We run the coal-handling plants of a public power utility and are preparing a framework tender.
Staff now walk the belt galleries in dust and noise, so we need a rail-mounted inspection robot that runs under a beam and watches belts and idlers.

1. About 150 robots a year, at no more than 110,000 yuan each without rail.
2. The rail is a hot-rolled No. 10 I-beam to GB/T 706: 100 mm high, flanges 68 mm wide and up to 2 mm over size, inner faces sloped one in six. It hangs from above, so nothing may pass over its top. Bends go down to 1.5 m level and 2 m vertical, slopes up to 15 degrees.
3. At most 650 mm long, 440 mm wide in every camera position, and 480 mm deep below the rail.
4. At most 30 kg, for two people to lift.
5. Speed up to 1 m/s. It must hold on a slope when power fails, and survive running into the rail's end at full speed.
6. Five hours of patrol on a charge. It recharges unattended, without bare contacts, parked to within 5 mm.
7. Colour pictures (1080p) and thermal pictures all round, from straight up to straight down, at 60 degrees/s in pan and 40 degrees/s in tilt. Light of 100 lux at 3 m. Room for 0.25 kg of later sensors beside each camera.
8. Methane, carbon monoxide and sound are reported over our Wi-Fi, and staff can be spoken to. Obstacles are seen 5 m ahead both ways.
9. IP54, in wet coal dust and air of 0 to 40 °C.
10. An emergency stop cuts drive power. A broken wheel axle must not drop the robot.
11. One person can push a dead robot along the level. Battery and electronics are changed while it hangs.

---

## What slope and bends demand

I budget 22 kg, but adding up the pieces gives about 27 kg, so every load below uses 27 kg.

- Slope: 27 × 9.81 × sin 15° = 69 N, plus about 20 N of drag: 90 N.
- Level bend of 1.5 m, carriages 250 mm apart: the rail's middle moves 125²/3000 = 5.2 mm sideways.
- Vertical bend of 2 m: 125²/4000 = 3.9 mm up or down.
- Run-in at 1 m/s: ½ × 27 × 1² = 13.5 J, about 19 J with the motor's push over 30 mm of buffer.

## Choosing how it hangs and pulls

| Choice | At the limits | Result |
|---|---|---|
| Drive the load wheels | 0.4 × 265 N × cos 15° = 102 N, with all four driven | Too near 90 N |
| Rack along the rail | No slip, but teeth on every metre, filling with coal | Rejected |
| Wheel pressed under the rail | 165 N of grip on a crest | Chosen |
| Load wheels fixed to the body | 4.8° askew in the tightest bend | They scrub |
| Swivelling carriages | The flange steers them | Chosen |
| Cast chassis | Large tool for 150 a year | Loses on price |
| Folded, welded sheet | No tool | Chosen |

## Carriages on the lower flange

Each carriage has two 60 mm load wheels, coned one in six, and four guide rollers. Play of 1.2 mm a side accepts the oversize flange. Weight and preload put (265 + 580)/4 = 211 N on a wheel on average. The stub axle's 12 mm section at the post sees 211 × 15.5/169 = 19 N/mm²; even four times that, for uneven load and the shoulder's notch, stays under 303's yield of 190. Steel hooks reach over the flange with 4 mm of gap and catch the robot if an axle breaks.

## Keeping the drive wheel pressed

A 112 mm wheel sits in a swing arm, hinged 138 mm behind it. Two springs push 208 mm from the hinge: 2 × 200 × 208/138 = 603 N, about 580 N after the arm's weight. The wheel can rise 7 mm and drop 6 mm, so both vertical bends fit. On a crest 465 N remain. With friction of 0.4, and the pull acting 43 mm above the hinge, it slips at 165 N.

The servo gives 0.64 N m × 15.5 × 0.94/0.056 m = 166 N against 90 N needed. At 3,000 rpm the wheel runs at 1.14 m/s. A toothed belt lets the servo lie behind the wheel. It carries 1.3 × 10/0.028 = 464 N when the brake drops in; I take 800 N as its capacity.

## One wet bay between two dry ones

The wheel needs an opening in the deck, so water will enter. Two bulkheads make the middle bay wet and drained; battery and electronics sit in sealed end bays. The 5 mm deck hangs on the carriages and carries the drive, and the tub closes it from below. Its thickness takes M6 countersinks 3.7 mm deep.

## Aiming two cameras

The head is a central housing with a pod on each side.

**Pan.** The housing hangs on a fixed spindle by two 6906 bearings, 33 mm apart. A run-in peaks at about 1.3 kN, or 48 m/s²: an 8 kg head centred 80 mm below their middle loads the lower one with 8 × 48 × 96.5/33 = 1,120 N, a quarter of its static rating. Reaching 60 degrees/s in 0.25 s takes 0.5 N m at an assumed radius of 0.12 m. The motor gives 0.6 × 4 × 0.95 = 2.3 N m. A slip ring lets the head turn on without unwinding.

**Tilt.** Spur gears would need a brake in the head; a 50:1 worm with a lead angle of 3.6° holds itself. Pods of 4 kg, 25 mm out of balance, need 1.0 N m, and the extra sensors 2 × 0.25 × 9.81 × 0.118 = 0.6 N m. The drive gives 0.2 × 50 × 0.25 − 0.4 = 2.1 N m. Looking up, a pod's corner swings 128 mm from the axis; the lowest trim and the gas sensor are 130 mm away, a thin gap to be checked on each robot, once its tolerances have been added up. Later sensors ahead of the faceplate would strike there, so they sit beside it, within the pod's outline: its outer side has two M4 threads, 40 mm apart, which set screws keep clean until then. Reaching 30 mm out from the pod, the sensors turn within 2 × √(177² + 128²) = 437 mm.

## Materials and processes at 150 a year

| Pieces | Material | Process, and what it asks |
|---|---|---|
| Side covers | ABS | Vacuum-formed, routed; sloped sides |
| Crests, lower panels | ABS | Injection-moulded; draft |
| Pod lids; dark strips | ABS; acrylic | Routed; laser |
| Bezels, belt hood | PA12 | Printed, no tool |
| Tub, walls, bulkheads, beam, ribs, rim | 5052-H32 | Laser, brake, weld, powder |
| Hatch, doors, drawers, pan plate, pod backs | 5052-H32 | Laser, some bends |
| Deck | 6061-T6 | Laser; fits milled |
| Yokes, cradle, neck, housing, cheeks, faceplates | 6061-T6 | Milled; cutter radii inside |
| Wheel hubs, treads | 6061-T6, TPU | Turned; tread moulded into grooves |
| Pod shells | 6063-T6 | Extruded; constant section |
| Axles, pins, shafts, spindle | 303 stainless | Turned |
| Worm, its wheel | 42CrMo4, phosphor bronze | Turned and hardened; hobbed |
| Pan gear, pinion | 7075-T6, 303 stainless | Hobbed |
| Hooks, rail stops | S235 | Laser, stops bent, zinc |
| Gaskets | EPDM, foam | Laser |

Bought: servo with brake and reducer, gear motors, bearings, belt, pulleys, slip ring, cameras, battery, computer, radio, sensors and buffers.

## Energy, stopping and leads

The pack holds 25.6 × 15 = 384 Wh; five hours at 60 W use 78%. An inductive receiver charges it, and a Hall switch finds the parking place. The stop button's two contacts drop two relays in series, so either cuts the drives, and the brake falls in.

Leads pass the bulkheads in slit grommets, ready-made with their plugs. The servo's two leads hang in loops that follow the arm. Pod leads take a loose turn round the hollow tilt shaft before entering it.

## Building and servicing

Weld the tub and fit its sensors and leads. Build carriages and drive on the deck. Build the head and bolt it below. Slide in both drawers, close the deck, plug up through the doorways, then fit doors and covers. The robot enters at an open rail end; stops follow.

With both covers off, the battery slides out on one side and the electronics on the other. Two screws beside the rail push the drive wheel clear for moving by hand.

## Against the tender

| Need | Verdict |
|---|---|
| Price | Not costed; sheet chassis, formed covers and standard drives serve it, but quotes, second brake and cameras included, must be added up against 110,000 yuan |
| Rail and bends | Met: tread edge at most 32.5 + 1.2 + 0.9 = 34.6 mm from the rail's middle, play and bend included, flange edge at 34, so 0.6 mm of tread may overhang; top of wheels about 30 mm below the rail's top |
| Size | Met: 568 of 650 long, about 390 of 440 wide with the head turning (437 with later sensors 30 mm thick), 428 of 480 deep |
| 30 kg | About 27 kg without the second brake and the second camera pair, which leaves 2.5 kg for both once 2 × 0.25 kg of later sensors are on; to be weighed with them |
| 1 m/s, holding on 15° | Speed met by calculation: 1.14 m/s. Holding shown only at a friction of 0.4: 165 N of grip against 69 N. On a crest, 30 kg need 0.17 to hold and 0.22 to climb; a wet rail is to be tested, and the springs made stronger if it gives less |
| Run-in | To be tested |
| Five hours | 6.4 h by calculation at 60 W; with the added brake and cameras it may draw 384/5 = 77 W at most; to be tested, also at 0 °C |
| Charging, parking | No contacts; about 2 mm expected, to be tested; the station's pad isn't in the model yet |
| Views and speeds | Pan speed met by calculation: 90 degrees/s against 60. Tilt's 41 against 40 isn't sure: to be measured on a low pack, with a faster motor if it falls short. Views missed upward: the head makes a full turn and tilts ±90°, but from about 25° (to the rear) or 35° (to the sides) above level its own body blocks the picture. The tender asks for straight up, so before release the body needs a second camera pair, high enough beside the rail to see across it. |
| Light | 1,430 cd/3² = 159 lux before the window; to be tested |
| Extra sensors | Weight and room met: included in the tilt torque, with a mount beside each camera. Their wiring is still open and not in the model: once the sensors are chosen, it needs a sealed way into the pod and free ways in the slip ring |
| Gas, sound, speech, Wi-Fi | All fitted; whether the 1 W loudspeaker is heard over the belts is to be tested |
| Obstacles | 8 m sensors each way; to be tested in dust |
| IP54, 0 to 40 °C | To be tested, and the sealed bays' heat at 40 °C worked out; the drive bay is open by intent, so the servo in it is ordered to IP54 itself |
| Stop, axle failure | Stop by two relays in series, to be tested. A hook bears 10 mm from the rail's middle, the wheel opposite 22.5 mm, so at rest the hook takes 422 × 22.5/32.5 = 292 N: 292 × 28/451 = 18 N/mm² against 235, so it holds; its catch is to be tested |
| Pushing, exchange | Met on the level, with about 20 N of drag and the drive wheel jacked off; pushing is to be tried once the second brake is on |

Trade-offs I accept, except the first two and the last:

- The servo's brake is the only one. A broken belt, or a wheel jacked off on a slope, leaves the robot free to roll. Before release it needs a second brake, on the rail itself, that catches it in both cases and still lets one person push it along the level. What trips this brake, how it grips the flange and how a person frees it have to be worked out, as have the places and mounts of the second camera pair. The model still lacks both.
- The worm wheel has no throat; about 100 N/mm² on its small contact must prove itself in a life run before release; if it wears, the wheel needs a throat.
- Pan has no brake.
- The robot leaves the rail only at an end.
- Nothing here is approved for explosive atmospheres; galleries classed as such are excluded. Coal dust and methane are its daily work, so the buyer's zone plan must be settled before release; a classed gallery needs a version certified for its zone, heavier and dearer.

design.py (build123d, millimetres) builds the pieces and their assembly, and ends with product, the parts list, where each made piece names the folder of its shop programs. Part 1 of 5:

FILE: design.py
"""Rail-hung conveyor inspection robot: friction drive under an I-beam, pan-tilt head with two camera pods."""
import functools
import math
from collections import namedtuple

from build123d import *


# In the body's own axes X runs ahead along the rail, and heights count from the belly.
CLEAR = {2: 2.4, 3: 3.4, 4: 4.5, 5: 5.5, 6: 6.6, 8: 9}  # clearance holes, ISO 273
PITCH = {2: 0.4, 3: 0.5, 4: 0.7, 5: 0.8, 6: 1, 8: 1.25, 10: 1.5, 12: 1.75}
SUNK_HEAD, CAP_SEAT = 2.24, {3: 6, 4: 8}  # countersinks for ISO 10642, in diameters, and counterbores for ISO 4762
LEAD_IN = 0.5
# Every machine screw and plain nut is set with threadlocker, which also seals a thread that passes the wall of a dry bay; it is listed as no join
# Where a screw sits in or passes through ABS or PC, the threadlocker is a grade for plastics, since an anaerobic one cracks them
# The neck's top face, the cheeks and the housing's countersunk heads are bedded on liquid gasket, which isn't drawn
BONDED_SEALS = {3: (3.6, 7.5, 1), 4: (4.5, 7, 1)}  # under the cap screws that pass into the head: bore, outside, thickness

# Rail: GB/T 706 No. 10 I-beam
RAIL_H, RAIL_W, RAIL_WEB, RAIL_FLANGE, RAIL_SLOPE = 100, 68, 4.5, 7.6, 1 / 6
RAIL_L = 1900  # one length of the line
RAIL_Z = 162
STOP_T, STOP_W, STOP_FOOT, STOP_DROP = 8, RAIL_W, 90, 94  # end stops for a run-in at full speed
STOP_X, STOP_HOLES, STOP_BEND = RAIL_L / 2 - STOP_FOOT, [(30, -16), (30, 16)], 1.5
BUFFER_D, BUFFER_L, BUFFER_DROP, BUFFER_STUD = 50, 50, 67, 23  # it takes 19 J over 30 mm, with 1.3 kN at the end

# Chassis
TUB_X, TUB_Y, TUB_H, TUB_T = 278, 128, 132, 2
TUB_BEVEL, TUB_BEVEL_H, TUB_BROW, TUB_LIP_X = 18, 22, 10, 258
WALL_T, RIM_OUT = 3, 20  # side walls, bulkheads, ribs and rim
BAY_Y = TUB_Y - WALL_T
BULKHEAD_X = (88, -158)  # battery bay ahead, drive bay between, electronics behind
RIM_WINDOWS, RIM_EAR = [(-242, -167), (-153, 85), (97, 242)], 9  # the rim gives the deck gasket one flat land round each bay
RIB_Z, RIB_DEPTH, RIB_MIDDLE = RAIL_Z - BUFFER_DROP, (14, 30), 60  # behind each end wall, where the buffer strikes; depth at its ends and middle
# Each lead is made and tested on the bench. Its plug passes a window in each bulkhead, and a slit grommet is then closed round the leads and pushed in
GROMMET_AT, GROMMET_WINDOW, GROMMET_R, GROMMET_LIP, GROMMET_BARB, GROMMET_SLIT = (110.5, 97), (19, 60), 4, 2, 0.7, 0.1
CABLE_HOLES = {"plus": (3.5, 108, 123), "minus": (3.5, 108, 117.5), "reserve": (4.5, 108, 111.5), "ranger": (2.5, 115, 123.5), "microphone": (2.5, 115, 119.5),
               "gas": (2.5, 115, 115.5), "pack data": (2.5, 115, 111.5), "charger": (4.5, 108, 105), "head": (4, 108, 99), "feedback": (6, 108, 92),
               "servo": (7.5, 114, 83), "data": (4, 116, 73)}  # diameter, and place across and up; all lie beside the servo's way down
FRONT_LEADS = ("plus", "minus", "reserve", "ranger", "microphone", "gas", "pack data")
FOAM_T, FOAM_GAP = 1.5, 1  # under hatch, doors and lids, free and squeezed
GASKET_GRIP = 0.2  # a gasket closes round each screw that passes it
WASHER_T, WASHER_GAP = 1, 0.8  # rubber under the drawers' screws, free and squeezed
SEAL_T, SEAL_GAP, SPACER_D = 3, 2, 10  # foam under the deck, free and squeezed; the screws tighten on spacers that it holds captive
DECK_T, DECK_X, DECK_Y, DECK_Z, DECK_R = 5, 262, TUB_Y + RIM_OUT, TUB_H + WALL_T + SEAL_GAP, 20
DECK_TOP = DECK_Z + DECK_T
FLANGE_SCREWS, FLANGE_SCREW_Y = (-215, -100, 0, 100, 215), 141
CROSS_SCREWS = [(x, y) for x in (-250, -168, 101, 250) for y in (-70, 70)]  # at both ends and both bulkheads
DECK_SCREWS = [(x, s * FLANGE_SCREW_Y) for s in (-1, 1) for x in FLANGE_SCREWS] + CROSS_SCREWS
HATCH_AT, HATCH_L, HATCH_W, HATCH_T = (130, -80), 240, 78, 3
HATCH_SCREWS = [(x, y) for x in (-110, -62, 0, 62, 110) for y in (-32, 32)]
HATCH_OPENINGS = [(50, 36), (180, 80)]  # middle and length: to the head's screws, and to gas sensor and microphone
HATCH_WAY, DRAIN = HATCH_W - 30, (36, 5)  # the openings' width, and the drive bay's drain slots
BEZEL_Z, BEZEL_L, BEZEL_H = 48, 62, 28
SLEEVE_L, SLEEVE_H, SLEEVE_DEEP, RANGER_SCREW = 56, 22, 12, 23
RANGER_L, RANGER_H, RANGER_EYE = 36, 16, 12
LAMP_AT, STOP_BUTTON_AT, GAS_AT, MIC_AT = (-222, -54), (-208, -96), (110, 14), (108, -26)
SPEAKER_AT, GRILLE_D, GRILLE_T, SOUND_HOLE, SOUND_HOLE_R = (-210, 16), 36, 1.5, 4, 10
SWITCH_X, FUSE_X, SOCKET_X, SERVICE_Z = 109, 134, 156, 88  # on the near wall, behind the cover's opening

# Side covers: X along the rail, Y up, Z outward from the rim
COVER_Y, COVER_D, COVER_T, COVER_R = 130, 56, 3, 5
COVER_RIM = [(0, -6), (244, -6), (284, 26), (276, 156), (238, 189), (0, 189)]
COVER_DRAFT = (7, 10, 12, 10, 4)
END_FACET, LOW_FACET, TOP_FACET = (172, 7.5), (46, 13), (164, 32)  # where each leaves the face, and its slope
FIELD_D, FIELD_BEVEL, SCOOP_BEVEL = 52.5, 24, 40  # slopes that the hot sheet can follow
FIELD = [(0, 10), (150, 10), (178, 62), (178, 136), (160, 156), (0, 156)]
WINDOW_AT, WINDOW_L, WINDOW_H = (127, 89), 77, 43
VENT_AT, VENT_D, PINHOLE_AT, PINHOLE_D = (198, 48), 6, (238, 165), 3
SCOOP_X, SCOOP_Z, SCOOP_SLOPE = (200, 231), (72, 128), 14
LOUVRE_X, LOUVRE_W, LOUVRE_H = 223, 5, 46
STRIP_AT, STRIP_W, STRIP_H, STRIP_T = (243, 100), 22, 100, 1.5
FOOT_SLOT_AT, FOOT_SLOT_L, FOOT_SLOT_W = (202, 32), 36, 6
NOTCH_X, NOTCH_D = 116, 36  # the rim is open above the lower panel's drain slots
CORNER_NOTCH_X, CORNER_NOTCH_L, CORNER_NOTCH_D, CORNER_NOTCH_TOP = 250, 28, 3, 16
CREST_X, CREST_TOP, CREST_LOW, CREST_BACK, CREST_T, TONGUE_X, TONGUE_LOW = 136, 196, 178, 12, 3, 82, 149
PANEL_X, PANEL_TOP_X, PANEL_TOP, PANEL_SOLE, PANEL_SLOPE = 146, 92, 52, -8, 11.5
PANEL_SCREWS, PANEL_SCREW_Y, PANEL_TAB_W = (-66, -20), 112, 20  # both screws end in the drive bay
BRACKET_X, BRACKET_W, BRACKET_T, BRACKET_LEG, BRACKET_SCREW_Y = 145, 50, 3, 28, 116
BOND, DRAFT = 0.15, 1.5  # glue line, and the draft of the mouldings
CREST_R, CREST_END_R, PANEL_R = 1.5, 0.8, 1  # inside corners of the mouldings

# Head
HEAD_X, PAN_POSE, TILT_POSE = 40, 10, 9
NECK_W, NECK_H, NECK_EDGE = 72, 58, 2
HOUSING_TOP, TILT_DROP = -72, 66  # from the belly to the housing, and on to the tilt axis
HOUSING_FRONT, HOUSING_H, HOUSING_BEVEL = 132, 124, 9
HOUSING_REAR = -52
FRAME_W, CHEEK_T, CHEEK_EDGE = 84, 12, 6
POD_W, POD_H, POD_R, POD_WALL, POD_GAP = 90, 100, 5, 2.5, 3
POD_FRONT, POD_REAR, FACE_T, BACK_T = 118, -86, 10, 6
POD_SEAL_T, POD_SEAL_GAP = 1.5, 1.2  # free and squeezed, on the milled ends of the shell
POD_Y = FRAME_W / 2 + CHEEK_T + POD_GAP + POD_W / 2
SHELL_X = (POD_REAR + BACK_T + POD_SEAL_GAP, POD_FRONT - FACE_T - POD_SEAL_GAP)
POD_SCREWS = [(a * (POD_W / 2 - 6), b * (POD_H / 2 - 6)) for a in (-1, 1) for b in (-1, 1)]
LENS_Z, LENS_D, SPOT_Z, SPOT_D, THERMAL_D = 8, 40, -35, 20, 38
LID_L, LID_H, LID_T, LID_CORNER, LID_EDGE = 152, 90, 4, 16, 2.5
LID_SCREWS, SERVICE_L, SERVICE_H = [(a * 58, b * 34) for a in (-1, 0, 1) for b in (-1, 0, 1) if a or b], 96, 56

# Bearings and lip seals: bore, outside, width
PAN_SEAL, TILT_SEAL, PIVOT_SEAL = (35, 47, 7), (17, 25, 4), (16, 24, 3)
B6001, B6002, B6903, B6906, B698 = (12, 28, 8), (15, 32, 9), (17, 30, 7), (30, 47, 9), (8, 19, 6)
N7 = 0.02  # under size, for an outer ring that turns or has no clip
TILT_SEAT, WORM_SEAT = B6903[1] - N7, B698[1] - N7 / 2
WHEEL_SEAT, DRIVE_JOURNAL = B6001[1] - N7, B6002[0] + 0.01  # a ring that turns under its load sits tight; the journals are about k6

# Turned pieces are listed as: start, then (diameter, end) for each step along the axis.
# Carriages: they swivel under the rail, so that the robot takes bends of 1.5 m
PIVOT_X, YOKE_Z, YOKE_T, YOKE_L, YOKE_W = 125, 145, 10, 124, 118
GUIDE_D, GUIDE_H, GUIDE_X, GUIDE_PLAY = 30, 16, 52, 1.2  # the flange's edge runs on the middle of the tyre; the play takes a flange that is 2 over size
GUIDES = [(a * GUIDE_X, b * ((RAIL_W + GUIDE_D) / 2 + GUIDE_PLAY)) for a in (-1, 1) for b in (-1, 1)]
POST_Y, POST_T, POST_L, POST_H, POST_SCREW_X = 44, 12, 66, 60, 18
WHEEL_D, WHEEL_W, WHEEL_Y, WHEEL_CORE = 60, 20, 22.5, 50
FLANGE_ROOT = RAIL_FLANGE + (RAIL_W + RAIL_WEB) / 4 * RAIL_SLOPE  # the flange's slope, carried on to the middle
TREAD_SQUEEZE = 0.15  # under 210 N a wheel, from weight and preload
AXLE_Z = RAIL_Z + FLANGE_ROOT - WHEEL_Y * RAIL_SLOPE + WHEEL_D / 2 - TREAD_SQUEEZE
TREAD_KEY = 1  # each tread is moulded into two grooves of this depth, on a rim that is knurled and primed
WHEEL_HUB = (-11, [(WHEEL_CORE - 2 * TREAD_KEY * (k % 2), end) for k, end in enumerate((-6, -2, 2, 6, 11))])
WHEEL_BORE = (-11, [(WHEEL_SEAT, -8.8), (29.4, -7.5), (WHEEL_SEAT, 8.5), (24, 11)])
AXLE = (-10, [(12, -8.6), (11.5, -7.5), (12, 8.5), (17, 15.5), (11.98, 25), (7.7, 28), (10, 41)])
AXLE_SOCKET, SOCKET_DEPTH, SOCKET_PILOT = 5, 5, 7  # a hexagon key holds the axle against its lock nut
PIVOT_SEAT = DECK_TOP - PIVOT_SEAL[2]
O_RING_CORD, O_RING_GROOVE, O_RING_Z = 1.5, 33.7, DECK_Z + DECK_T / 2  # squeezed 23% in the deck's hole
PIVOT_PIN = (110, [(10, 121), (7.7, 124), (12, PIVOT_SEAT), (15.98, YOKE_Z - 1), (16.04, YOKE_Z + YOKE_T), (24, YOKE_Z + YOKE_T + 3)])
PIVOT_HOUSING = (PIVOT_SEAT - 19.5, [(36, DECK_Z - 5), (54, DECK_Z), (35.8, O_RING_Z - 1), (O_RING_GROOVE, O_RING_Z + 1), (35.8, DECK_TOP)])
PIVOT_BORE = (PIVOT_SEAT - 19.5, [(28, PIVOT_SEAT - 17.3), (29.4, PIVOT_SEAT - 16), (28, PIVOT_SEAT), (PIVOT_SEAL[1], DECK_TOP)])
PIVOT_SCREW_R, YOKE_BORE, AXLE_BORE, DECK_BORE, O_RING_RAMP, RAMP_W = 22, 16, 12, 36, 30, 0.7
HOOK_T, HOOK_GAP, HOOK_SCREW_Z, BRUSH_SCREWS = 4, 4, (180, 193), [(16, 182), (27, 182)]

# Travel drive: the cradle is a swing arm, hinged under the deck at its rear. Two springs at its front press the wheel under the rail with 580 N
DRIVE_D, DRIVE_W, DRIVE_CORE = 112, 36, 100
DRIVE_Z = RAIL_Z - DRIVE_D / 2
DRIVE_HUB = (-DRIVE_W / 2, [(DRIVE_CORE - 2 * TREAD_KEY * (k % 2), end) for k, end in enumerate((-10, -4, 4, 10, DRIVE_W / 2))])
DRIVE_BORE = (-DRIVE_W / 2, [(20, DRIVE_W / 2)])
DRIVE_HUB_SEAT = 20.03  # about p6: the keyed wheel is pressed on, over a lead that slides
LIGHTENING_D, LIGHTENING_R = 26, 31
CRADLE_Y, CRADLE_T, CRADLE_H = (-75, 42), 12, 38  # inner faces of the two side plates
PULLEY_Y, PULLEY_L, PULLEY_KEY_AT, PULLEY_THREAD = 92, 25, 11, (9.3, 19)  # the set screw reaches the key from the floor of a groove
DRIVE_SHAFT = (-CRADLE_Y[1] - B6002[2], [(DRIVE_JOURNAL, -CRADLE_Y[1]), (19.98, -22), (DRIVE_HUB_SEAT, -19.3), (19, -18), (DRIVE_HUB_SEAT, 18), (25, 24), (20, -CRADLE_Y[0]),
                                         (DRIVE_JOURNAL, PULLEY_Y), (13.98, PULLEY_Y + PULLEY_L)])
DRIVE_SEAT, DRIVE_SHOULDER = B6002[1] - N7, 28
BAR_X, BAR_W, BAR_H, BAR_SCREW_Z = 70, 24, 26, 8  # a dowel between its two screws locates each end of a bar
DOWEL_D, DOWEL_L, DOWEL_DEPTH = 4, 10, 6
DOWEL_FLOAT = 0.5  # of two dowels far apart, one enters a slot that points at the other and has this room at each end
ARM_PIVOT, ARM_BOSS, ARM_NECK = (-138, 13), 12, -60  # from the wheel's axis; the tread pulls only 43 above the pivot
ARM_X, ARM_Z = ARM_PIVOT[0], DRIVE_Z + ARM_PIVOT[1]
BUSH, BUSH_FLANGE, ARM_PLAY, ARM_SCREW_SEAT = (8, 10, 9.5), (15, 1), 0.1, 2.5  # each side plate swings on a shoulder screw that is spigoted in the hanger
HANGER_Y = [y - s * (BUSH_FLANGE[1] + ARM_PLAY) for s, y in zip((-1, 1), CRADLE_Y)]
HANGER_L, HANGER_T, HANGER_LUG, HANGER_WAY, HANGER_LEAD_IN = 62, 10, 20, 56, 1  # it forks round the rear carriage's pivot housing
HANGER_SCREWS, HANGER_DOWELS = ([(x, y) for x in xs for y in (-67.5, 34.5)] for xs in ((-122, -93), (-107.5,)))
CRADLE_RISE = 7  # at the wheel: 4 for the crest of a 2 m vertical bend, 3 for a thin flange and a worn tread; off the rail, the rods' collars stop the cradle
RODS_AT, ROD_COLLAR, ROD_WAY, ROD_TAP = [(BAR_X, -13), (BAR_X, 13)], 22, 14.5, (6, 9)  # the rods only carry the springs, and never touch the bar's holes
GUIDE_ROD = (14, [(10, 44), (7.7, 47), (10, DRIVE_Z + BAR_H / 2 + round(CRADLE_RISE * (1 - (BAR_X + ROD_COLLAR / 2) / ARM_X))), (ROD_COLLAR, DECK_Z)])
ROD_PIN, ROD_PIN_Y, ROD_PIN_DEPTHS = 3, 7.5, (4, 2)  # a dowel in collar and deck holds the rod against its lock nut; two more locate the hanger
SPRING_WIRE, SPRING_D, SPRING_COILS, SPRING_FREE, SPRING_L = 2.8, 23, 12, 90, 58  # 6.3 N/mm and 200 N each, so 465 N are left at the wheel on a crest
SPRING_Z, SEAT_TUBE_D, SEAT_TUBE_L = DRIVE_Z - BAR_H / 2 - SPRING_L, 16.6, 48.5
SPRING_SEAT, SPRING_SEAT_BORE = (-3, [(24, 0), (SEAT_TUBE_D, SEAT_TUBE_L)]), 10.2
ARM_STOP = (BAR_X + SEAT_TUBE_D / 2 - LEAD_IN - ARM_X, SPRING_Z + SEAT_TUBE_L - ARM_Z)  # the tube's edge, from the pivot
ARM_DROP = math.degrees(math.asin(-(ARM_PIVOT[1] + BAR_H / 2) / math.hypot(*ARM_STOP)) - math.atan2(*ARM_STOP[::-1]))  # 6 mm at the wheel
# Two jack screws in the deck, turned from above beside the rail, push the cradle off the rail: a dead robot is then mounted or pushed by hand.
JACK_X, JACK_L = 47, 35
JACKS = [(JACK_X, CRADLE_Y[0] - CRADLE_T / 2), (JACK_X, CRADLE_Y[1] + CRADLE_T / 2)]
JACK_Z = DRIVE_Z + CRADLE_H / 2 + math.ceil(CRADLE_RISE * (1 - JACK_X / ARM_X)) + 1 + JACK_L  # parked under their lock nuts
# HTD 8M: the belt bears 800 N. It pulls 210 N at the drive's rating, 260 N at its peak, and 465 N when the brake falls in.
BELT_PITCH, BELT_TEETH, BELT_W, PULLEY_TEETH, BELT_RISE = 8, 60, 20, (22, 34), 28
BELT_BACK, BELT_LAND = 1.55, 0.69  # outside and inside the pitch line
PULLEY_R = [teeth * BELT_PITCH / (2 * math.pi) for teeth in PULLEY_TEETH]
BELT_RUN = (BELT_TEETH - sum(PULLEY_TEETH) / 2) * BELT_PITCH / 2
BELT_CENTRES = BELT_RUN - (PULLEY_R[1] - PULLEY_R[0]) ** 2 / (2 * BELT_RUN)
BELT_Y = PULLEY_Y + PULLEY_L / 2
HOOD_AT, HOOD, HOOD_T, HOOD_R = (-2.5, -107), (85, 33, 19), 2, 16  # the large pulley reaches through the deck into this room
HOOD_SCREW_X, HOOD_EAR_W, HOOD_EAR_T = 51, 12, 3
SERVO_AT = (-BELT_CENTRES * math.cos(math.radians(BELT_RISE)), -BELT_CENTRES * math.sin(math.radians(BELT_RISE)))
SERVO_W, SERVO_L, SERVO_PILOT, SERVO_PCD, TENSION_SLOT = 60, 178, 50, 70, 5  # 60 mm servo flange
TENSIONER_AT, TENSIONER, TENSIONER_SCREW_Y, TENSION_SCREW_L = (-72, -41), (12, 28, 18), 9, 20  # its screw pushes the servo back until each span has 200 N
SERVO_SOCKET, SERVO_SOCKET_AT, SERVO_PLUGS = (14, 36, 20), (33, 0, -167), {"servo": -9, "feedback": 9}
M12_PLUG, M12_STUB = (16, 44), 8  # IEC 61076-2: diameter and length of the cable's half, and the thread on the servo

# Dock and limits: a Hall switch in the deck passes 13 under magnets on the rail. It closes about 10 before a magnet and opens as far behind it
# Half-way between is home, where the receiver faces its pad to 2 mm. The limit magnets show their other pole, 100 before each buffer.
DOCK_AT, DOCK_SENSOR, MAGNET, LIMIT_RUN = (-230, -27), (17, 4, 12, 20), (10, 3), 100
TRAVEL = STOP_X - BUFFER_L - TUB_X

# Bays
VOLTS = 25.6
BEAM_W, BEAM_H, HEAD_PCD, HEAD_PILOT = 90, 22, 80, 40
PILOT_H = TUB_T + WALL_T + 10  # the way into the head opens 10 above the drained floor of the beam
BEAM_DRAIN, HEAD_PLUG, HEAD_PLUG_Y, HEAD_LEADS, BUNG_L = (60, 90), (18, 26, 36), 34, 3, 10
TRAY_T, TRAY_FLANGE, TRAY_SCREW_RISE, TRAY_EDGE = 2, 21, 11, 5.5
RUNNER_W, RUNNER_SLOT, RUNNER_DEPTH, RUNNER_PLAY = 8, 3, 5, 0.5  # each drawer's edges slide in two slotted bars
BATTERY_AT, BATTERY, BATTERY_TRAY_L, BATTERY_TRAY_Z = (169, 10), (136, 174, 80), 149, 25
BATTERY_SOCKETS = {"plus": (42, 53), "minus": (42, 43), "pack data": (22, 63)}  # on the end that faces the door
RACK_X, RACK_L, RACK_Z = -206, 89, 46
DRAWERS = [(BATTERY_AT[0], BATTERY_TRAY_L, BATTERY_TRAY_Z), (RACK_X, RACK_L, RACK_Z)]
DRAWER_STOPS = [(BATTERY_AT[0], -84), (RACK_X, 114)]  # a screw whose tip meets the sill when the drawer is out
TRAY_SCREWS = {"battery": [(BATTERY_AT[0] + a * 55, BATTERY_TRAY_Z + TRAY_SCREW_RISE) for a in (-1, 1)], "rack": [(RACK_X + a * 25, RACK_Z + TRAY_SCREW_RISE) for a in (-1, 1)]}
UNIT_Y, UNIT_L, UNIT_H, UNIT_SCREW_Y = 28, 76, 60, 28
UNITS = {"computer": (-230.5, 28), "driver": (-202, 26), "radio": (-177.5, 20)}  # middle and width; they stand like books, with their sockets toward the far door
PLUGS, PLUG_NOSE, PLUG_BARB = {"sensor": (10, 9, 14), "resistor": (12, 10, 18), "feedback": (20, 10, 20), "motor": (22, 12, 22), "network": (14, 12, 22)}, 6, 0.5
SMA_D, SMA_PITCH, SMA_STUB, SMA_PLUG = 6.35, 25.4 / 36, 5, (9, 18)  # 1/4-36 UNS
SOCKETS = {"ranger": ("computer", "sensor", 7, 52), "microphone": ("computer", "sensor", 7, 38), "gas": ("computer", "sensor", 7, 24), "pack data": ("computer", "sensor", 7, 10),
           "tag reader": ("computer", "sensor", -7, 52), "dock sensor": ("computer", "sensor", -7, 38), "rear ranger": ("computer", "sensor", -7, 24), "speaker": ("computer", "sensor", -7, 10),
           "resistor": ("driver", "resistor", 0, 53), "feedback": ("driver", "feedback", 0, 39), "servo": ("driver", "motor", 0, 22),
           "far antenna": ("radio", "SMA", 0, 53), "near antenna": ("radio", "SMA", 0, 41),
           "day camera": ("radio", "network", 0, 27), "thermal camera": ("radio", "network", 0, 10)}  # for each lead: unit, plug, and place on the unit's face
JUMPERS = {"plus": ("driver", -5, 50), "minus": ("driver", 1, 54), "driver": ("driver", -8, 42), "driver CAN": ("driver", -9, 56), "computer CAN": ("computer", -1, 56),
           "computer": ("computer", -8.5, 40), "computer LAN": ("computer", 8, 33), "radio LAN": ("radio", 4, 33), "radio": ("radio", 4, 54)}  # on the other face, for the rack's own leads
JUMPER_SOCKET = (6, 6, 2)
POWER_BOARD, POWER_BOARD_Y, BOARD_T, BOARD_LIFT = (108, 78), -67, 1.6, 10
CHARGER_AT, CHARGER, CHARGER_SCREWS, CHARGER_LEAD = (-104, 89), (94, 66, 46), [(a * 36, b * 24) for a in (-1, 1) for b in (-1, 1)], (-104, CABLE_HOLES["charger"][2])
READER_AT, READER_SCREW_Y, ANTENNA_AT = (-220, 79), 22, (-190, 96)  # the reader stands beside the rail, clear of it in every bend
RESISTOR_AT, RESISTOR, RESISTOR_FOOT, RESISTOR_SCREWS = (-206, -30), (15, 50, 15), 2.5, [(-10.7, -19.8), (10.7, 19.8)]  # the deck takes the braking heat

# Doors behind the covers. The battery is unplugged at its door and drawn out there. The rack's units are unplugged at the far door, its board at the near one, where it is drawn out.
# The deck lifts off with its own five leads once they are unplugged at the far rack door, and the servo's two plugs are unscrewed at the servo door.
# Belt door and servo door also lead to the tension screw, the spring nuts and the head's plug
DOORWAYS = {"belt": (-34, 222, 22), "servo": (15, 122, 22), "battery": (BATTERY_AT[0], BATTERY_TRAY_L + 2, BATTERY_TRAY_Z - 5), "rack": (RACK_X, RACK_L + 2, RACK_Z - 5)}  # middle, length, sill
DOOR_SIDES = [("belt", -1), ("rack", -1), ("rack", 1), ("battery", 1), ("servo", 1)]
DOORWAY_TOP, DOORWAY_R, DOOR_LAP, DOOR_EDGE, DOOR_T, DOOR_Y = 115, 2, (7, 13), 6, 1.5, TUB_Y + FOAM_GAP

# Pan, from the point where the axes cross: the housing hangs on a fixed spindle and a pinion walks round its gear
NECK_Z = (TILT_DROP - HOUSING_TOP - NECK_H, TILT_DROP - HOUSING_TOP)
NECK_BORE, NECK_WAY, SPINDLE_TOP, SPINDLE_SCREW_R = 60, 20, 124, 24.5
SPINDLE_SCREW_SEAT = 6
# Face seals: the O-ring's bore and cord, then the outside and depth of its groove. One lies between the spindle's screws and the slip ring, one under the hub's flange.
SPINDLE_O_RING, HUB_O_RING, POD_O_RING = (32, 2, 37.4, 1.5), (54, 1.5, 58.4, 1.15), (4.5, 1.5, 8.4, 1.15)
BREATHER_Z = -36  # in the housing's rear wall; the pods breathe through the tilt shaft
PAN_BEARING_Z, PAN_SEAL_Z, GEAR_Z, GEAR_W, PAN_TEETH = (62, 95), 106, 45, 8, (20, 80)
SPINDLE = (39, [(30, 48), (27.7, 51), (29.97, PAN_BEARING_Z[0]), (30, 104), (35, 116), (NECK_BORE - 0.05, SPINDLE_TOP)])
SPINDLE_PITCH, SLIP_SCREW_Z, PAN_KEY_Z, NUT_RECESS = 1.5, 119.5, 55.8, 3
# The nut clamps gear, both inner rings and the spacer against the spindle's collar with 40 N m; the spacer is as long as the hub's shoulder, so the balls stay free.
PAN_SPACER, PAN_SPACER_BORE = ((PAN_BEARING_Z[0] + B6906[2], [(d, PAN_BEARING_Z[1])]) for d in (34, 30.1))
TAB_WASHER_T, TAB_W, TAB_R, TAB_SLOT_END = 1.25, 5, 12.5, 52  # MB 6, DIN 5406
SLIP_L, ROTOR_D, ROTOR_OUT, HOSE_D = 33, 7.9, 6, 11  # a hose on the slip ring's rotor turns it and guards its leads
SPINDLE_BORE, ROTOR_Z = (39, [(16, SPINDLE_TOP - SLIP_L), (22, SPINDLE_TOP)]), SPINDLE_TOP - SLIP_L - ROTOR_OUT
PAN_HUB = (60, [(53.96, TILT_DROP), (78, 72), (56, 113)])
PAN_HUB_BORE = (60, [(B6906[1] - N7, 71), (43, PAN_BEARING_Z[1]), (B6906[1] - N7, 113)])
HUB_SEAT, HUB_SCREW_R = 54, 33.5
PAN_RING, RING_SPIGOT = (60, 74, 2), 1.5  # the encoder's ring, centred on the gear
PAN_GEAR = (-RING_SPIGOT, [(PAN_RING[0] - 0.04, 0), (PAN_TEETH[1] + 2, GEAR_W), (38, PAN_BEARING_Z[0] - GEAR_Z)])
PAN_GEAR_BORE = (-RING_SPIGOT, [(51, NUT_RECESS), (30, PAN_BEARING_Z[0] - GEAR_Z)])
PINION, PINION_AT, PINION_SCREW_Z = (-6, [(14, 0), (PAN_TEETH[0] + 2, 9)]), (48, 14), -3
BACKLASH = 0.08
PLATE_Z, PLATE_T, PILLARS, PILLAR_L = 35, 3, [(36, 33), (56, -30), (116, 0)], 20
PILLAR_SEAT, PILLAR_SPIGOT, PAN_MOTOR_SEAT = 6, 2.5, 16.02  # the pillars' spigots dowel the plate to the roof, and so fix the pinion's mesh
PILLAR = (-PILLAR_SPIGOT, [(PILLAR_SEAT - 0.03, 0), (9, PILLAR_L), (PILLAR_SEAT - 0.03, PILLAR_L + PILLAR_SPIGOT)])
PAN_READER_R, PAN_READER_TURN, READER_PITCH = sum(PAN_RING[:2]) / 4, -14, 14
HEAD_BOARD, HEAD_BOARD_X = (58, 76), 94
FRAME_WALL, FRAME_END_WALL = 8, 4
FRAME_Z = (TILT_DROP - HOUSING_H, TILT_DROP)
FLOOR_Z = FRAME_Z[0] + FRAME_WALL
CHEEK_SCREWS = [(x, z) for x in (-36, 70, 116) for z in (FRAME_Z[0] + 4, FRAME_Z[1] - 4)]
CHEEK_DOWELS, CHEEK_DOWEL_DEPTH = [(92, FRAME_Z[1] - 4), (-24, FRAME_Z[0] + 4)], 4.5  # the cheek has a slot for the first, and a hole for the one by the bearing
CHEEK_POCKET = (76, 4, 92, 94, 8)  # middle, length, height and depth

# Tilt: a self-locking worm under one hollow shaft that carries both pods
# The worm is hardened and polished, and its block is packed with synthetic worm-gear grease, NLGI 1.
# The wheel is hobbed without a throat, and the pair is run in until the worm has bedded 0.01 into the bronze and bears on 0.9 mm2
WORM_TEETH, WORM_PD, WORM_Y, WORM_WHEEL_W = 50, 16, -24, 10
WORM_Z, WORM_LEAD_ANGLE = -(WORM_TEETH + WORM_PD) / 2, math.degrees(math.atan(1 / WORM_PD))
WORM = (-25, [(8, -19), (11, -10), (WORM_PD + 2, 10), (11, 19), (8, 25), (6, 38.5)])
WORM_WHEEL, WORM_WHEEL_BORE, WHEEL_SCREW_Z = (0, [(WORM_TEETH + 2, WORM_WHEEL_W), (36, 19)]), (0, [(20, 19)]), 14.5
BLOCK_L, BLOCK_W, BLOCK_H, BLOCK_SCREWS, RETAINER_SCREW_Y = 50, 34, 30, [(a * 10, b * 12.5) for a in (-1, 1) for b in (-1, 1)], 13
RETAINER_H, RETAINER_T = 28, 4  # they take the worm's thrust when a pod is knocked
STAND_X, STAND_T, STAND_FOOT, STAND_SOLE, STAND_SCREWS = 59.5, 4, 24, 6, [(44.5, -11), (44.5, 11)]
COUPLING, COUPLING_HUB = (31, [(16, 39), (14.5, 43), (16, 51)]), 8  # both shafts end 0.5 short of its sliding disc
MOTOR_PCD, MOTOR_SEAT, MOTOR_HOLE, MOTOR_SHAFT_D = 22, 16.1, 3.2, 6  # face of a 28 mm gear motor
TILT_RING_Y, TILT_BORE = FRAME_W / 2 - 9, 10  # the encoder's ring lies against a collar
TILT_SHAFT = (-74, [(16.98, -55), (17, -FRAME_W / 2), (19.98, TILT_RING_Y - 4), (22, TILT_RING_Y), (19.98, FRAME_W / 2), (17, 55), (16.98, 74)])
CABLE_SLOT = (20, 10, 8, 28, 8.5)  # shaft, place, width, length, depth
SHAFT_FLAT = (66.5, 10, 8)  # middle, length, height over the axis
CLAMP_L, CLAMP_Z, CLAMP_T, CLAMP_SCREW_Z, CLAMP_SCREWS = 44, (-20, 24), 14, 16, [(15, -13), (-15, -13), (15, 4)]
SLED_T, SLED_W, SLED_L, SLED_SCREWS, CAMERA_SCREW_X = 1.5, 68, 68, [(28, 17), (-20, -25)], (22, 56)
SLED_SCREW_SEAT = 5
CAMERA_W, CAMERA_H, CAMERA_SETBACK, DAY_CAMERA_L, THERMAL_CAMERA_L = 50, 60, 5, 82, 66
LAMP_BOARD, LAMP_SCREW_Y, LAMP_LIFT, PANE_T = (60, 20), 25, 5, 3
OPTIC_D, OPTIC_H, OPTIC_BORE = 16.1, 9.7, 16.5  # it gathers the LED's 220 lm into 18 degrees: 1430 cd, or 160 lx at 3 m

X, Y, Z = Vector(1, 0, 0), Vector(0, 1, 0), Vector(0, 0, 1)
UP, DOWN = (Align.CENTER, Align.CENTER, Align.MIN), (Align.CENTER, Align.CENTER, Align.MAX)
SIDES = (-1, 1)


# ---------------------------------------------------------------- sketches and features
def on(point, way, x_way=None):
    """The place at a point whose Z points along a way."""
    return Location(Plane(point, x_dir=x_way, z_dir=way))


def both_halves(half):
    return half + [(-x, y) for x, y in half[::-1]]


def polar(radius, angle):
    return radius * math.cos(math.radians(angle)), radius * math.sin(math.radians(angle))


def tan(angle):
    return math.tan(math.radians(angle))


def four(radius, start=45):
    return [polar(radius, start + 90 * k) for k in range(4)]


def corners(size, edge=4):
    return [(a * (size[0] / 2 - edge), b * (size[1] / 2 - edge)) for a in SIDES for b in SIDES]


def sink(d, depth):
    Cylinder(d / 2, depth, align=DOWN, mode=Mode.SUBTRACT)


def seat(d, depth):
    """A fitting bore with its lead-in."""
    sink(d, depth)
    Cone(d / 2, d / 2 + LEAD_IN, LEAD_IN, align=DOWN, mode=Mode.SUBTRACT)


def tapped(d, depth):
    """A blind thread, with the core hole three pitches deeper."""
    sink(d, depth)
    sink(d - PITCH[d], depth + 3 * PITCH[d])


def dowel_hole(d, depth):
    """Reamed, with the pilot hole 1 mm deeper."""
    sink(d, depth)
    sink(d - 0.2, depth + 1)


def dowel_slot(plane, d, place, other):
    """As wide as its dowel, and in line with the other dowel."""
    with BuildSketch(plane) as slot:
        with Locations(place):
            SlotCenterToCenter(2 * DOWEL_FLOAT, d, rotation=math.degrees(math.atan2(other[1] - place[1], other[0] - place[0])))
    return slot.sketch


def countersunk(d, depth):
    """For an ISO 10642 head."""
    sink(CLEAR[d], depth)
    Cone(d / 2, SUNK_HEAD * d / 2, (SUNK_HEAD - 1) * d / 2, align=DOWN, mode=Mode.SUBTRACT)


def keyseat(shaft_d, z, width, length, depth):
    """A closed DIN 6885 keyway on the +X side of a shaft along Z."""
    with BuildSketch(Plane((shaft_d / 2 - depth, 0, z), x_dir=Z, z_dir=X)) as slot:
        SlotOverall(length, width)
    extrude(slot.sketch, depth + 1, mode=Mode.SUBTRACT)


def keyway(width, reach):
    """A DIN 6885 keyway through a hub, toward +X."""
    Box(reach, width, 200, align=(Align.MIN, Align.CENTER, Align.CENTER), mode=Mode.SUBTRACT)


def contour(profile, inside=False):
    """The (radius, z) corners of a turned profile, with a lead-in at each end, on each high shoulder and up each slight step."""
    z, steps = profile
    way, points = -1 if inside else 1, []
    for k, (d, end) in enumerate(steps):
        for side, edge in zip(SIDES, (z, end)):
            rise = way * (d - steps[k + side][0]) / 2 if 0 <= k + side < len(steps) else d
            lead_in = LEAD_IN if rise > 1.05 else rise if 0 < rise < 0.24 else 0
            points += [(d / 2, edge - side * LEAD_IN), (d / 2 - way * lead_in, edge)][::side] if lead_in else [(d / 2, edge)]
        z = end
    return [p for p, q in zip(points, points[1:] + points[:1]) if math.dist(p, q) > 1e-6]


def half_section(outside, bore=None):
    outer = contour(outside)
    inner = contour(bore, True) if bore else [(0, outer[0][1]), (0, outer[-1][1])]
    with BuildSketch(Plane.XZ) as section:
        Polygon(*outer, *inner[::-1], align=None)
    return section.sketch


def other_face(line, t):
    """The corners of a folded sheet's second face, which lies t to the left of the line."""
    ways = [(Vector(*b) - Vector(*a)).normalized() for a, b in zip(line, line[1:])]
    left = [Z.cross(w) for w in ways]
    return [tuple(Vector(*p) + (a + b) * (t / (1 + a.dot(b))))[:2] for p, a, b in zip(line, left[:1] + left, left + left[-1:])]


def folded(line, t, inside=1):
    """The section in XZ of a sheet that is bent along a line; the inside radius is given in thicknesses."""
    back = other_face(line, t)
    with BuildSketch(Plane.XZ) as section:
        Polygon(*line, *back[::-1], align=None)
        for a, b, c, behind in zip(line, line[1:], line[2:], back[1:]):
            turns_left = (b[0] - a[0]) * (c[1] - b[1]) > (b[1] - a[1]) * (c[0] - b[0])
            for corner, radius in zip((behind, b) if turns_left else (b, behind), (inside * t, inside * t + t)):
                fillet(section.vertices().sort_by_distance(corner)[0], radius)
    return section.sketch


def toothed(teeth, z=0, turn=0, helix=0):
    """An involute wheel of module 1 and 20 degrees, with a tooth on +X."""
    pitch_r = teeth / 2 / math.cos(math.radians(helix))
    base, root, tip = pitch_r * math.cos(math.radians(20)), pitch_r - 1.25, pitch_r + 1.1
    involute = lambda r: math.tan(math.acos(min(base / r, 1))) - math.acos(min(base / r, 1))
    half = lambda r: math.degrees((math.pi / 2 - BACKLASH) / (2 * pitch_r) + involute(pitch_r) - involute(r))
    with BuildSketch(Plane.XY.offset(z)) as wheel:
        with BuildLine():
            edges = []
            for k in range(teeth):
                a = turn + 360 * k / teeth
                rise, fall = ([polar(r, a + s * half(r)) for r in (root, pitch_r, tip)[::-s]] for s in SIDES)
                edges += [Edge.make_three_point_arc(*rise), Edge.make_line(rise[2], fall[0]), Edge.make_three_point_arc(*fall), Edge.make_line(fall[2], polar(root, a + 360 / teeth - half(root)))]
            add(edges)
        make_face()
    return wheel.sketch


# ---------------------------------------------------------------- covers
def faceted(planes, inset=0.0):
    """The solid behind all the planes, each moved in by inset."""
    with BuildPart() as stone:
        Box(800, 800, 800)
        for plane in planes:
            split(bisect_by=plane.offset(-inset), keep=Keep.BOTTOM)
    return stone.part


def leaning(origin, heading, lean):
    """A plane that faces along a heading in XY, leaned toward +Z by an angle."""
    a, b = math.radians(heading), math.radians(lean)
    return Plane(origin, z_dir=(math.cos(a) * math.cos(b), math.sin(a) * math.cos(b), math.sin(b)))


def fence(half, z, leans):
    """Leaning planes round an outline that is symmetric about Y, from its right half."""
    planes = []
    for (x0, y0), (x1, y1), lean in zip(half, half[1:], leans):
        heading = math.degrees(math.atan2(x0 - x1, y1 - y0))
        planes += [leaning((x0, y0, z), heading, lean)] + [leaning((-x0, y0, z), 180 - heading, lean)] * (y0 != y1)
    return planes


def end_depth(x):
    return COVER_D - (x - END_FACET[0]) * tan(END_FACET[1])


def level(z, way=1):
    return Plane((0, 0, z), z_dir=(0, 0, way))


@functools.cache
def cover_body(inset):
    """The cover's faceted form with its sunk field and two scoops, moved in by inset."""
    facets = [level(COVER_D), leaning((0, LOW_FACET[0], COVER_D), -90, 90 - LOW_FACET[1]), leaning((0, TOP_FACET[0], COVER_D), 90, 90 - TOP_FACET[1])]
    facets += [leaning((s * END_FACET[0], 0, COVER_D), 90 - 90 * s, 90 - END_FACET[1]) for s in (-1, 1)]
    mouth, back = ((x, z, end_depth(x)) for x, z in zip(SCOOP_X, SCOOP_Z))
    scoop = faceted([leaning(mouth, 180, END_FACET[1] + SCOOP_SLOPE - 90), leaning(mouth, -90, SCOOP_BEVEL - 90), leaning(back, 90, SCOOP_BEVEL - 90),
                     leaning(back, 0, -SCOOP_BEVEL), level(COVER_D + 4)], -inset)
    with BuildPart() as body:
        add(faceted(fence(COVER_RIM, 0, COVER_DRAFT) + facets + [level(-4 * COVER_R, -1)], COVER_R))
        offset(amount=COVER_R - inset, kind=Kind.ARC)
        add(faceted(fence(FIELD, FIELD_D, [FIELD_BEVEL - 90] * 5) + [level(FIELD_D, -1), level(COVER_D + 4)], -inset), mode=Mode.SUBTRACT)
        add([scoop, scoop.mirror(Plane.YZ)], mode=Mode.SUBTRACT)
        if inset < COVER_T:  # the sheet rounds itself over the scoops' back edges
            fillet([body.edges().sort_by_distance((s * back[0], sum(SCOOP_Z) / 2, back[2]))[0] for s in SIDES], COVER_R - inset)
    return body.part


def cover_window():
    with BuildSketch() as window:
        with Locations(WINDOW_AT):
            RectangleRounded(WINDOW_L, WINDOW_H, 2.5)
        with Locations(VENT_AT):
            Circle(VENT_D / 2)
    return window.sketch


def cover_louvres():
    with BuildSketch() as louvres:
        with Locations(*[(s * LOUVRE_X, sum(SCOOP_Z) / 2) for s in SIDES]):
            SlotOverall(LOUVRE_H, LOUVRE_W, rotation=90)
    return louvres.sketch


def cover_notches():
    with BuildSketch(Plane.XZ) as notches:
        with Locations(*[(s * CORNER_NOTCH_X, CORNER_NOTCH_D) for s in SIDES]):
            RectangleRounded(CORNER_NOTCH_L, 3 * CORNER_NOTCH_D, CORNER_NOTCH_D, align=(Align.CENTER, Align.MAX))
    return notches.sketch


def cover_slots():
    with BuildSketch(Plane.XZ) as slots:
        with Locations(*[(s * FOOT_SLOT_AT[0], FOOT_SLOT_AT[1]) for s in SIDES]):
            SlotOverall(FOOT_SLOT_L, FOOT_SLOT_W)
        with Locations((0, NOTCH_D)):
            RectangleRounded(2 * NOTCH_X, NOTCH_D + 5, 4, align=(Align.CENTER, Align.MAX))
    return slots.sketch


def make_side_cover():
    with BuildPart() as cover:
        add(cover_body(0))
        add(cover_body(COVER_T), mode=Mode.SUBTRACT)
        split(bisect_by=Plane.XY)
        extrude(cover_window(), COVER_D, mode=Mode.SUBTRACT)
        extrude(cover_slots(), 10, both=True, mode=Mode.SUBTRACT)
        extrude(cover_louvres(), COVER_D, mode=Mode.SUBTRACT)
        extrude(cover_notches(), CORNER_NOTCH_TOP, both=True, mode=Mode.SUBTRACT)
        with Locations((*PINHOLE_AT, COVER_D)):
            sink(PINHOLE_D, COVER_D / 2)
    return cover.part


def crest_body(inset):
    shoulder = TONGUE_X + CREST_LOW - TONGUE_LOW
    slope = leaning((0, TOP_FACET[0], COVER_D + CREST_T), 90, 90 - TOP_FACET[1] + 2)
    with BuildPart() as body:
        with BuildSketch(Plane.XY.offset(CREST_BACK)):
            Polygon(*both_halves([(TONGUE_X, TONGUE_LOW), (shoulder, CREST_LOW), (CREST_X - 8, CREST_LOW), (CREST_X + 6, CREST_TOP)]), align=None)
            if inset:
                offset(amount=-inset, kind=Kind.INTERSECTION)
        extrude(amount=COVER_D + CREST_T - CREST_BACK - inset, taper=DRAFT)
        for plane in (slope, leaning((0, TONGUE_LOW, FIELD_D + 1.5), -90, 60)):
            split(bisect_by=plane.offset(-inset), keep=Keep.BOTTOM)
    return body.part


def crest_hollow():
    """Rounded where roof, slope and end walls meet."""
    with BuildPart() as hollow:
        add(crest_body(CREST_T))
        fillet(hollow.faces().sort_by(Axis.Y)[-1].edges().sort_by(Axis.Z)[-1], CREST_R)
        ends = [hollow.faces().sort_by(Axis.X)[k] for k in (0, -1)]
        fillet([end.edges().sort_by(Axis.Y)[-1] for end in ends], CREST_END_R)
    return hollow.part


def make_crest():
    """Black cap over the cover's top edge, with a tongue that reaches into the field."""
    with BuildPart() as crest:
        add(crest_body(0))
        add([crest_hollow(), cover_body(-BOND)], mode=Mode.SUBTRACT)
    return crest.part


PANEL_BOSSES = [on((x, PANEL_SOLE, PANEL_SCREW_Y - COVER_Y), Y, Z) for x in PANEL_SCREWS]


def panel_outside():
    """The room behind the lower panel's face, and over its sole and countersinks."""
    with BuildPart() as room:
        add(faceted([leaning((0, LOW_FACET[0], COVER_D + 1.5), -90, 90 - PANEL_SLOPE), *[leaning((0, PANEL_SOLE, 0), -90, lean) for lean in (COVER_DRAFT[0], 0)]]))
        with Locations(*PANEL_BOSSES):
            Cone(2 * SUNK_HEAD, CLEAR[4] / 2, 2 * SUNK_HEAD - CLEAR[4] / 2, align=UP, mode=Mode.SUBTRACT)
    return room.part


def make_lower_panel():
    """Glossy trapezoid on the cover's lower edge; its sole has drain slots and is screwed under the belly."""
    edges = fence([(PANEL_X + 0.5, PANEL_SOLE), (PANEL_X, 0), (PANEL_TOP_X, PANEL_TOP), (0, PANEL_TOP)], FIELD_D + 2, (0, 40, 40))
    bed = [leaning((0, COVER_RIM[0][1], 0), -90, COVER_DRAFT[0]), leaning((0, LOW_FACET[0], COVER_D), -90, 90 - LOW_FACET[1]),
           leaning((0, LOW_FACET[0] - (COVER_D - FIELD_D) / tan(LOW_FACET[1]), FIELD_D), -90, 90 - DRAFT)]
    with BuildPart() as hollow:
        add(faceted(bed, -BOND))
        fillet(hollow.edges().sort_by_distance((0, PANEL_SOLE, FIELD_D))[0], PANEL_R)
    with BuildPart() as panel:
        add(panel_outside())
        add(faceted(edges + [level(0, -1)]), mode=Mode.INTERSECT)
        add(hollow.part, mode=Mode.SUBTRACT)
        with BuildSketch(Plane.XZ):
            with Locations((-72, 24), (0, 24), (72, 24), (-36, 10), (36, 10)):
                SlotOverall(FOOT_SLOT_L, FOOT_SLOT_W - 1)
        extrude(amount=10, both=True, mode=Mode.SUBTRACT)
        with Locations(*PANEL_BOSSES):
            Box(COVER_Y - PANEL_SCREW_Y, PANEL_TAB_W, 1.8, align=(Align.MIN, Align.CENTER, Align.MIN))
            Cylinder(PANEL_TAB_W / 2, 1.8, align=UP)
            Cone(5.2, 4.8, -PANEL_SOLE, align=UP)
            Cone(CLEAR[4] / 2, CLEAR[4] / 2 + 0.15, -PANEL_SOLE, align=UP, mode=Mode.SUBTRACT)
        add(panel_outside(), mode=Mode.INTERSECT)
    return panel.part


def make_dark_strip():
    with BuildPart() as strip:
        with BuildSketch():
            RectangleRounded(STRIP_W, STRIP_H, 1.5)
        extrude(amount=STRIP_T)
    return strip.part


BRACKET_REACH = COVER_Y + FIELD_D - COVER_T - BRACKET_T - BRACKET_SCREW_Y
BRACKET_LINE = [(-9, 0), (BRACKET_REACH, 0), (BRACKET_REACH, -BRACKET_LEG)]


def make_cover_bracket():
    with BuildPart() as bracket:
        extrude(folded(BRACKET_LINE, BRACKET_T), BRACKET_W / 2, both=True)
        Hole(CLEAR[5] / 2)
    return bracket.part

# ---------------------------------------------------------------- chassis
TUB_LINE = [(s * x, z) for s in SIDES for x, z in [(TUB_X - TUB_BEVEL, 0), (TUB_X, TUB_BEVEL_H), (TUB_X, TUB_H - TUB_BROW), (TUB_X - TUB_BROW, TUB_H), (TUB_LIP_X, TUB_H)][::s]]
CLINCH_HOLE = {3: 4.2, 4: 5.4, 5: 6.4}
HATCH_NUTS = [(HATCH_AT[0] + x, HATCH_AT[1] + y) for x, y in HATCH_SCREWS]
PANEL_NUTS = [(-s * x, s * PANEL_SCREW_Y) for s in SIDES for x in PANEL_SCREWS]


def head_flange():
    """Four M6 on 80 round a pilot of 40, and the drain of the beam above them."""
    with BuildSketch() as holes:
        with Locations(BEAM_DRAIN):
            Circle(2.5)
        with Locations((HEAD_X, 0)):
            Circle(HEAD_PILOT / 2 + 0.15)
            with Locations(*four(HEAD_PCD / 2)):
                Circle(CLEAR[6] / 2)
    return holes.sketch


def sound_holes():
    with BuildSketch() as holes:
        Circle(SOUND_HOLE / 2)
        with PolarLocations(SOUND_HOLE_R, 6):
            Circle(SOUND_HOLE / 2)
    return holes.sketch


def make_speaker_grille():
    with BuildPart() as grille:
        Cylinder(GRILLE_D / 2, GRILLE_T, align=UP)
        extrude(sound_holes(), GRILLE_T, mode=Mode.SUBTRACT)
    return grille.part


def make_tub():
    with BuildPart() as tub:
        extrude(folded(TUB_LINE, TUB_T), TUB_Y, both=True)
        with BuildSketch():
            add(head_flange())
            for points, d in (([LAMP_AT], 22.3), ([STOP_BUTTON_AT], 16.2), ([GAS_AT], 20.3), ([MIC_AT], 12.3), (HATCH_NUTS, CLINCH_HOLE[3]), (PANEL_NUTS, CLINCH_HOLE[4])):
                with Locations(*points):
                    Circle(d / 2)
            for x, length in HATCH_OPENINGS:
                with Locations((x, HATCH_AT[1])):
                    RectangleRounded(length, HATCH_WAY, 6)
            add(Pos(*SPEAKER_AT) * sound_holes())
            with Locations((-120, 0)):  # the drive bay drains
                with GridLocations(0, 222, 1, 2):
                    SlotOverall(*DRAIN)
        extrude(amount=TUB_T, mode=Mode.SUBTRACT)
        with BuildSketch(Plane.YZ):
            with Locations((0, BEZEL_Z)):
                SlotOverall(SLEEVE_L + 0.4, SLEEVE_H + 0.4)
        extrude(amount=TUB_X, both=True, mode=Mode.SUBTRACT)
    return tub.part


Doorway = namedtuple("Doorway", "x z opening size screws")


def doorway(name):
    x, length, sill = DOORWAYS[name]
    opening = (length, DOORWAY_TOP - sill)
    size = [inside + 2 * lap for inside, lap in zip(opening, DOOR_LAP)]
    screws = [(a * (length / 2 - DOOR_EDGE), b * (size[1] / 2 - DOOR_EDGE)) for a in (SIDES if name in ("rack", "servo") else (-1, 0, 1)) for b in SIDES]
    return Doorway(x, (DOORWAY_TOP + sill) / 2, opening, size, screws)


def side_wall(side):
    """X is the height, Z points outward and Y runs along the rail: ahead on the far side, back on the near one."""
    with BuildPart() as wall:
        with BuildSketch() as outline:
            Polygon(*[(z, x) for x, z in other_face(TUB_LINE, TUB_T)[-2:0:-1]], align=None)
            fillet(outline.vertices(), 3)
            with Locations((TUB_H, 0)):
                Rectangle(2 * TUB_T, 2 * TUB_LIP_X, align=(Align.MAX, Align.CENTER))
        extrude(amount=WALL_T)
        with BuildSketch():
            for d in [doorway(name) for name, s in DOOR_SIDES if s == side]:
                with Locations((d.z, side * d.x)):
                    RectangleRounded(*d.opening[::-1], DOORWAY_R)
                    with Locations(*[p[::-1] for p in d.screws]):
                        Circle(CLINCH_HOLE[3] / 2)
            if side < 0:
                with Locations(*[(z, -x) for x, z in TRAY_SCREWS["battery"]]):
                    Circle(CLEAR[4] / 2)
                with Locations((SERVICE_Z, -SWITCH_X)):
                    Rectangle(28.5, 22)
                for x, d in ((FUSE_X, 12.3), (SOCKET_X, 16.2)):
                    with Locations((SERVICE_Z, -x)):
                        Circle(d / 2)
            else:
                with Locations(CHARGER_AT[::-1]):
                    with Locations(*[p[::-1] for p in CHARGER_SCREWS]):
                        Circle(CLEAR[4] / 2)
                with Locations(CHARGER_LEAD[::-1]):
                    Circle(7)
        extrude(amount=WALL_T, mode=Mode.SUBTRACT)
    return wall.part


def make_near_wall():
    return side_wall(-1)


def make_far_wall():
    return side_wall(1)


def make_bulkhead():
    with BuildPart() as bulkhead:
        with BuildSketch():
            with Locations((0, TUB_T)):
                Rectangle(2 * BAY_Y, TUB_H - TUB_T, align=(Align.CENTER, Align.MIN))
            with Locations(GROMMET_AT):
                RectangleRounded(*GROMMET_WINDOW, GROMMET_R, mode=Mode.SUBTRACT)
        extrude(amount=WALL_T)
    return bulkhead.part


def deck_land(t, hole):
    """A ladder frame with a window over each bay."""
    with BuildPart() as frame:
        with BuildSketch():
            RectangleRounded(2 * DECK_X, 2 * DECK_Y, DECK_R)
            for a, b in RIM_WINDOWS:
                with Locations(((a + b) / 2, 0)):
                    RectangleRounded(b - a, 2 * BAY_Y, 4, mode=Mode.SUBTRACT)
            with Locations(*CROSS_SCREWS[2:-2]):
                Circle(RIM_EAR)
            with Locations(*DECK_SCREWS):
                Circle(hole / 2, mode=Mode.SUBTRACT)
        extrude(amount=t)
    return frame.part


def make_rim():
    return deck_land(WALL_T, CLINCH_HOLE[5])


def make_end_rib():
    """Takes the buffer's blow from the end wall to both side walls"""
    with BuildPart() as rib:
        with BuildSketch():
            Polygon(*both_halves([(BAY_Y, 0), (BAY_Y, RIB_DEPTH[0]), (RIB_MIDDLE / 2, RIB_DEPTH[1])]), align=None)
        extrude(amount=WALL_T / 2, both=True)
    return rib.part


def make_runner():
    """The slot opens toward +X; its floor is X = 0, and the drawer lies on Z = 0"""
    with BuildPart() as runner:
        with Locations((RUNNER_DEPTH, 0, RUNNER_SLOT / 2)):
            Box(RUNNER_W, 2 * BAY_Y, RUNNER_W, align=(Align.MAX, Align.CENTER, Align.CENTER))
            Box(RUNNER_DEPTH, 2 * BAY_Y, RUNNER_SLOT, align=(Align.MAX, Align.CENTER, Align.CENTER), mode=Mode.SUBTRACT)
    return runner.part


BEAM_LINE = [(HEAD_X - BEAM_W / 2, BEAM_H), (HEAD_X - BEAM_W / 2, 0), (HEAD_X + BEAM_W / 2, 0), (HEAD_X + BEAM_W / 2, BEAM_H)]


def make_head_beam():
    """A channel across the floor that takes the head's weight to the side walls."""
    with BuildPart() as beam:
        extrude(folded(BEAM_LINE, WALL_T), BAY_Y, both=True)
        with BuildSketch():
            add(head_flange())
            with Locations((HATCH_OPENINGS[0][0], HATCH_AT[1])):
                RectangleRounded(HATCH_OPENINGS[0][1], HATCH_WAY, 6)
            with Locations(*[p for p in HATCH_NUTS + PANEL_NUTS if abs(p[0] - HEAD_X) < BEAM_W / 2]):
                Circle(5)
        extrude(amount=WALL_T, mode=Mode.SUBTRACT)
    return beam.part


def blanking_plate(size, screws, t, hole=CLEAR[3]):
    with BuildPart() as plate:
        with BuildSketch():
            RectangleRounded(*size, 4)
            with Locations(*screws):
                Circle(hole / 2, mode=Mode.SUBTRACT)
        extrude(amount=t)
    return plate.part
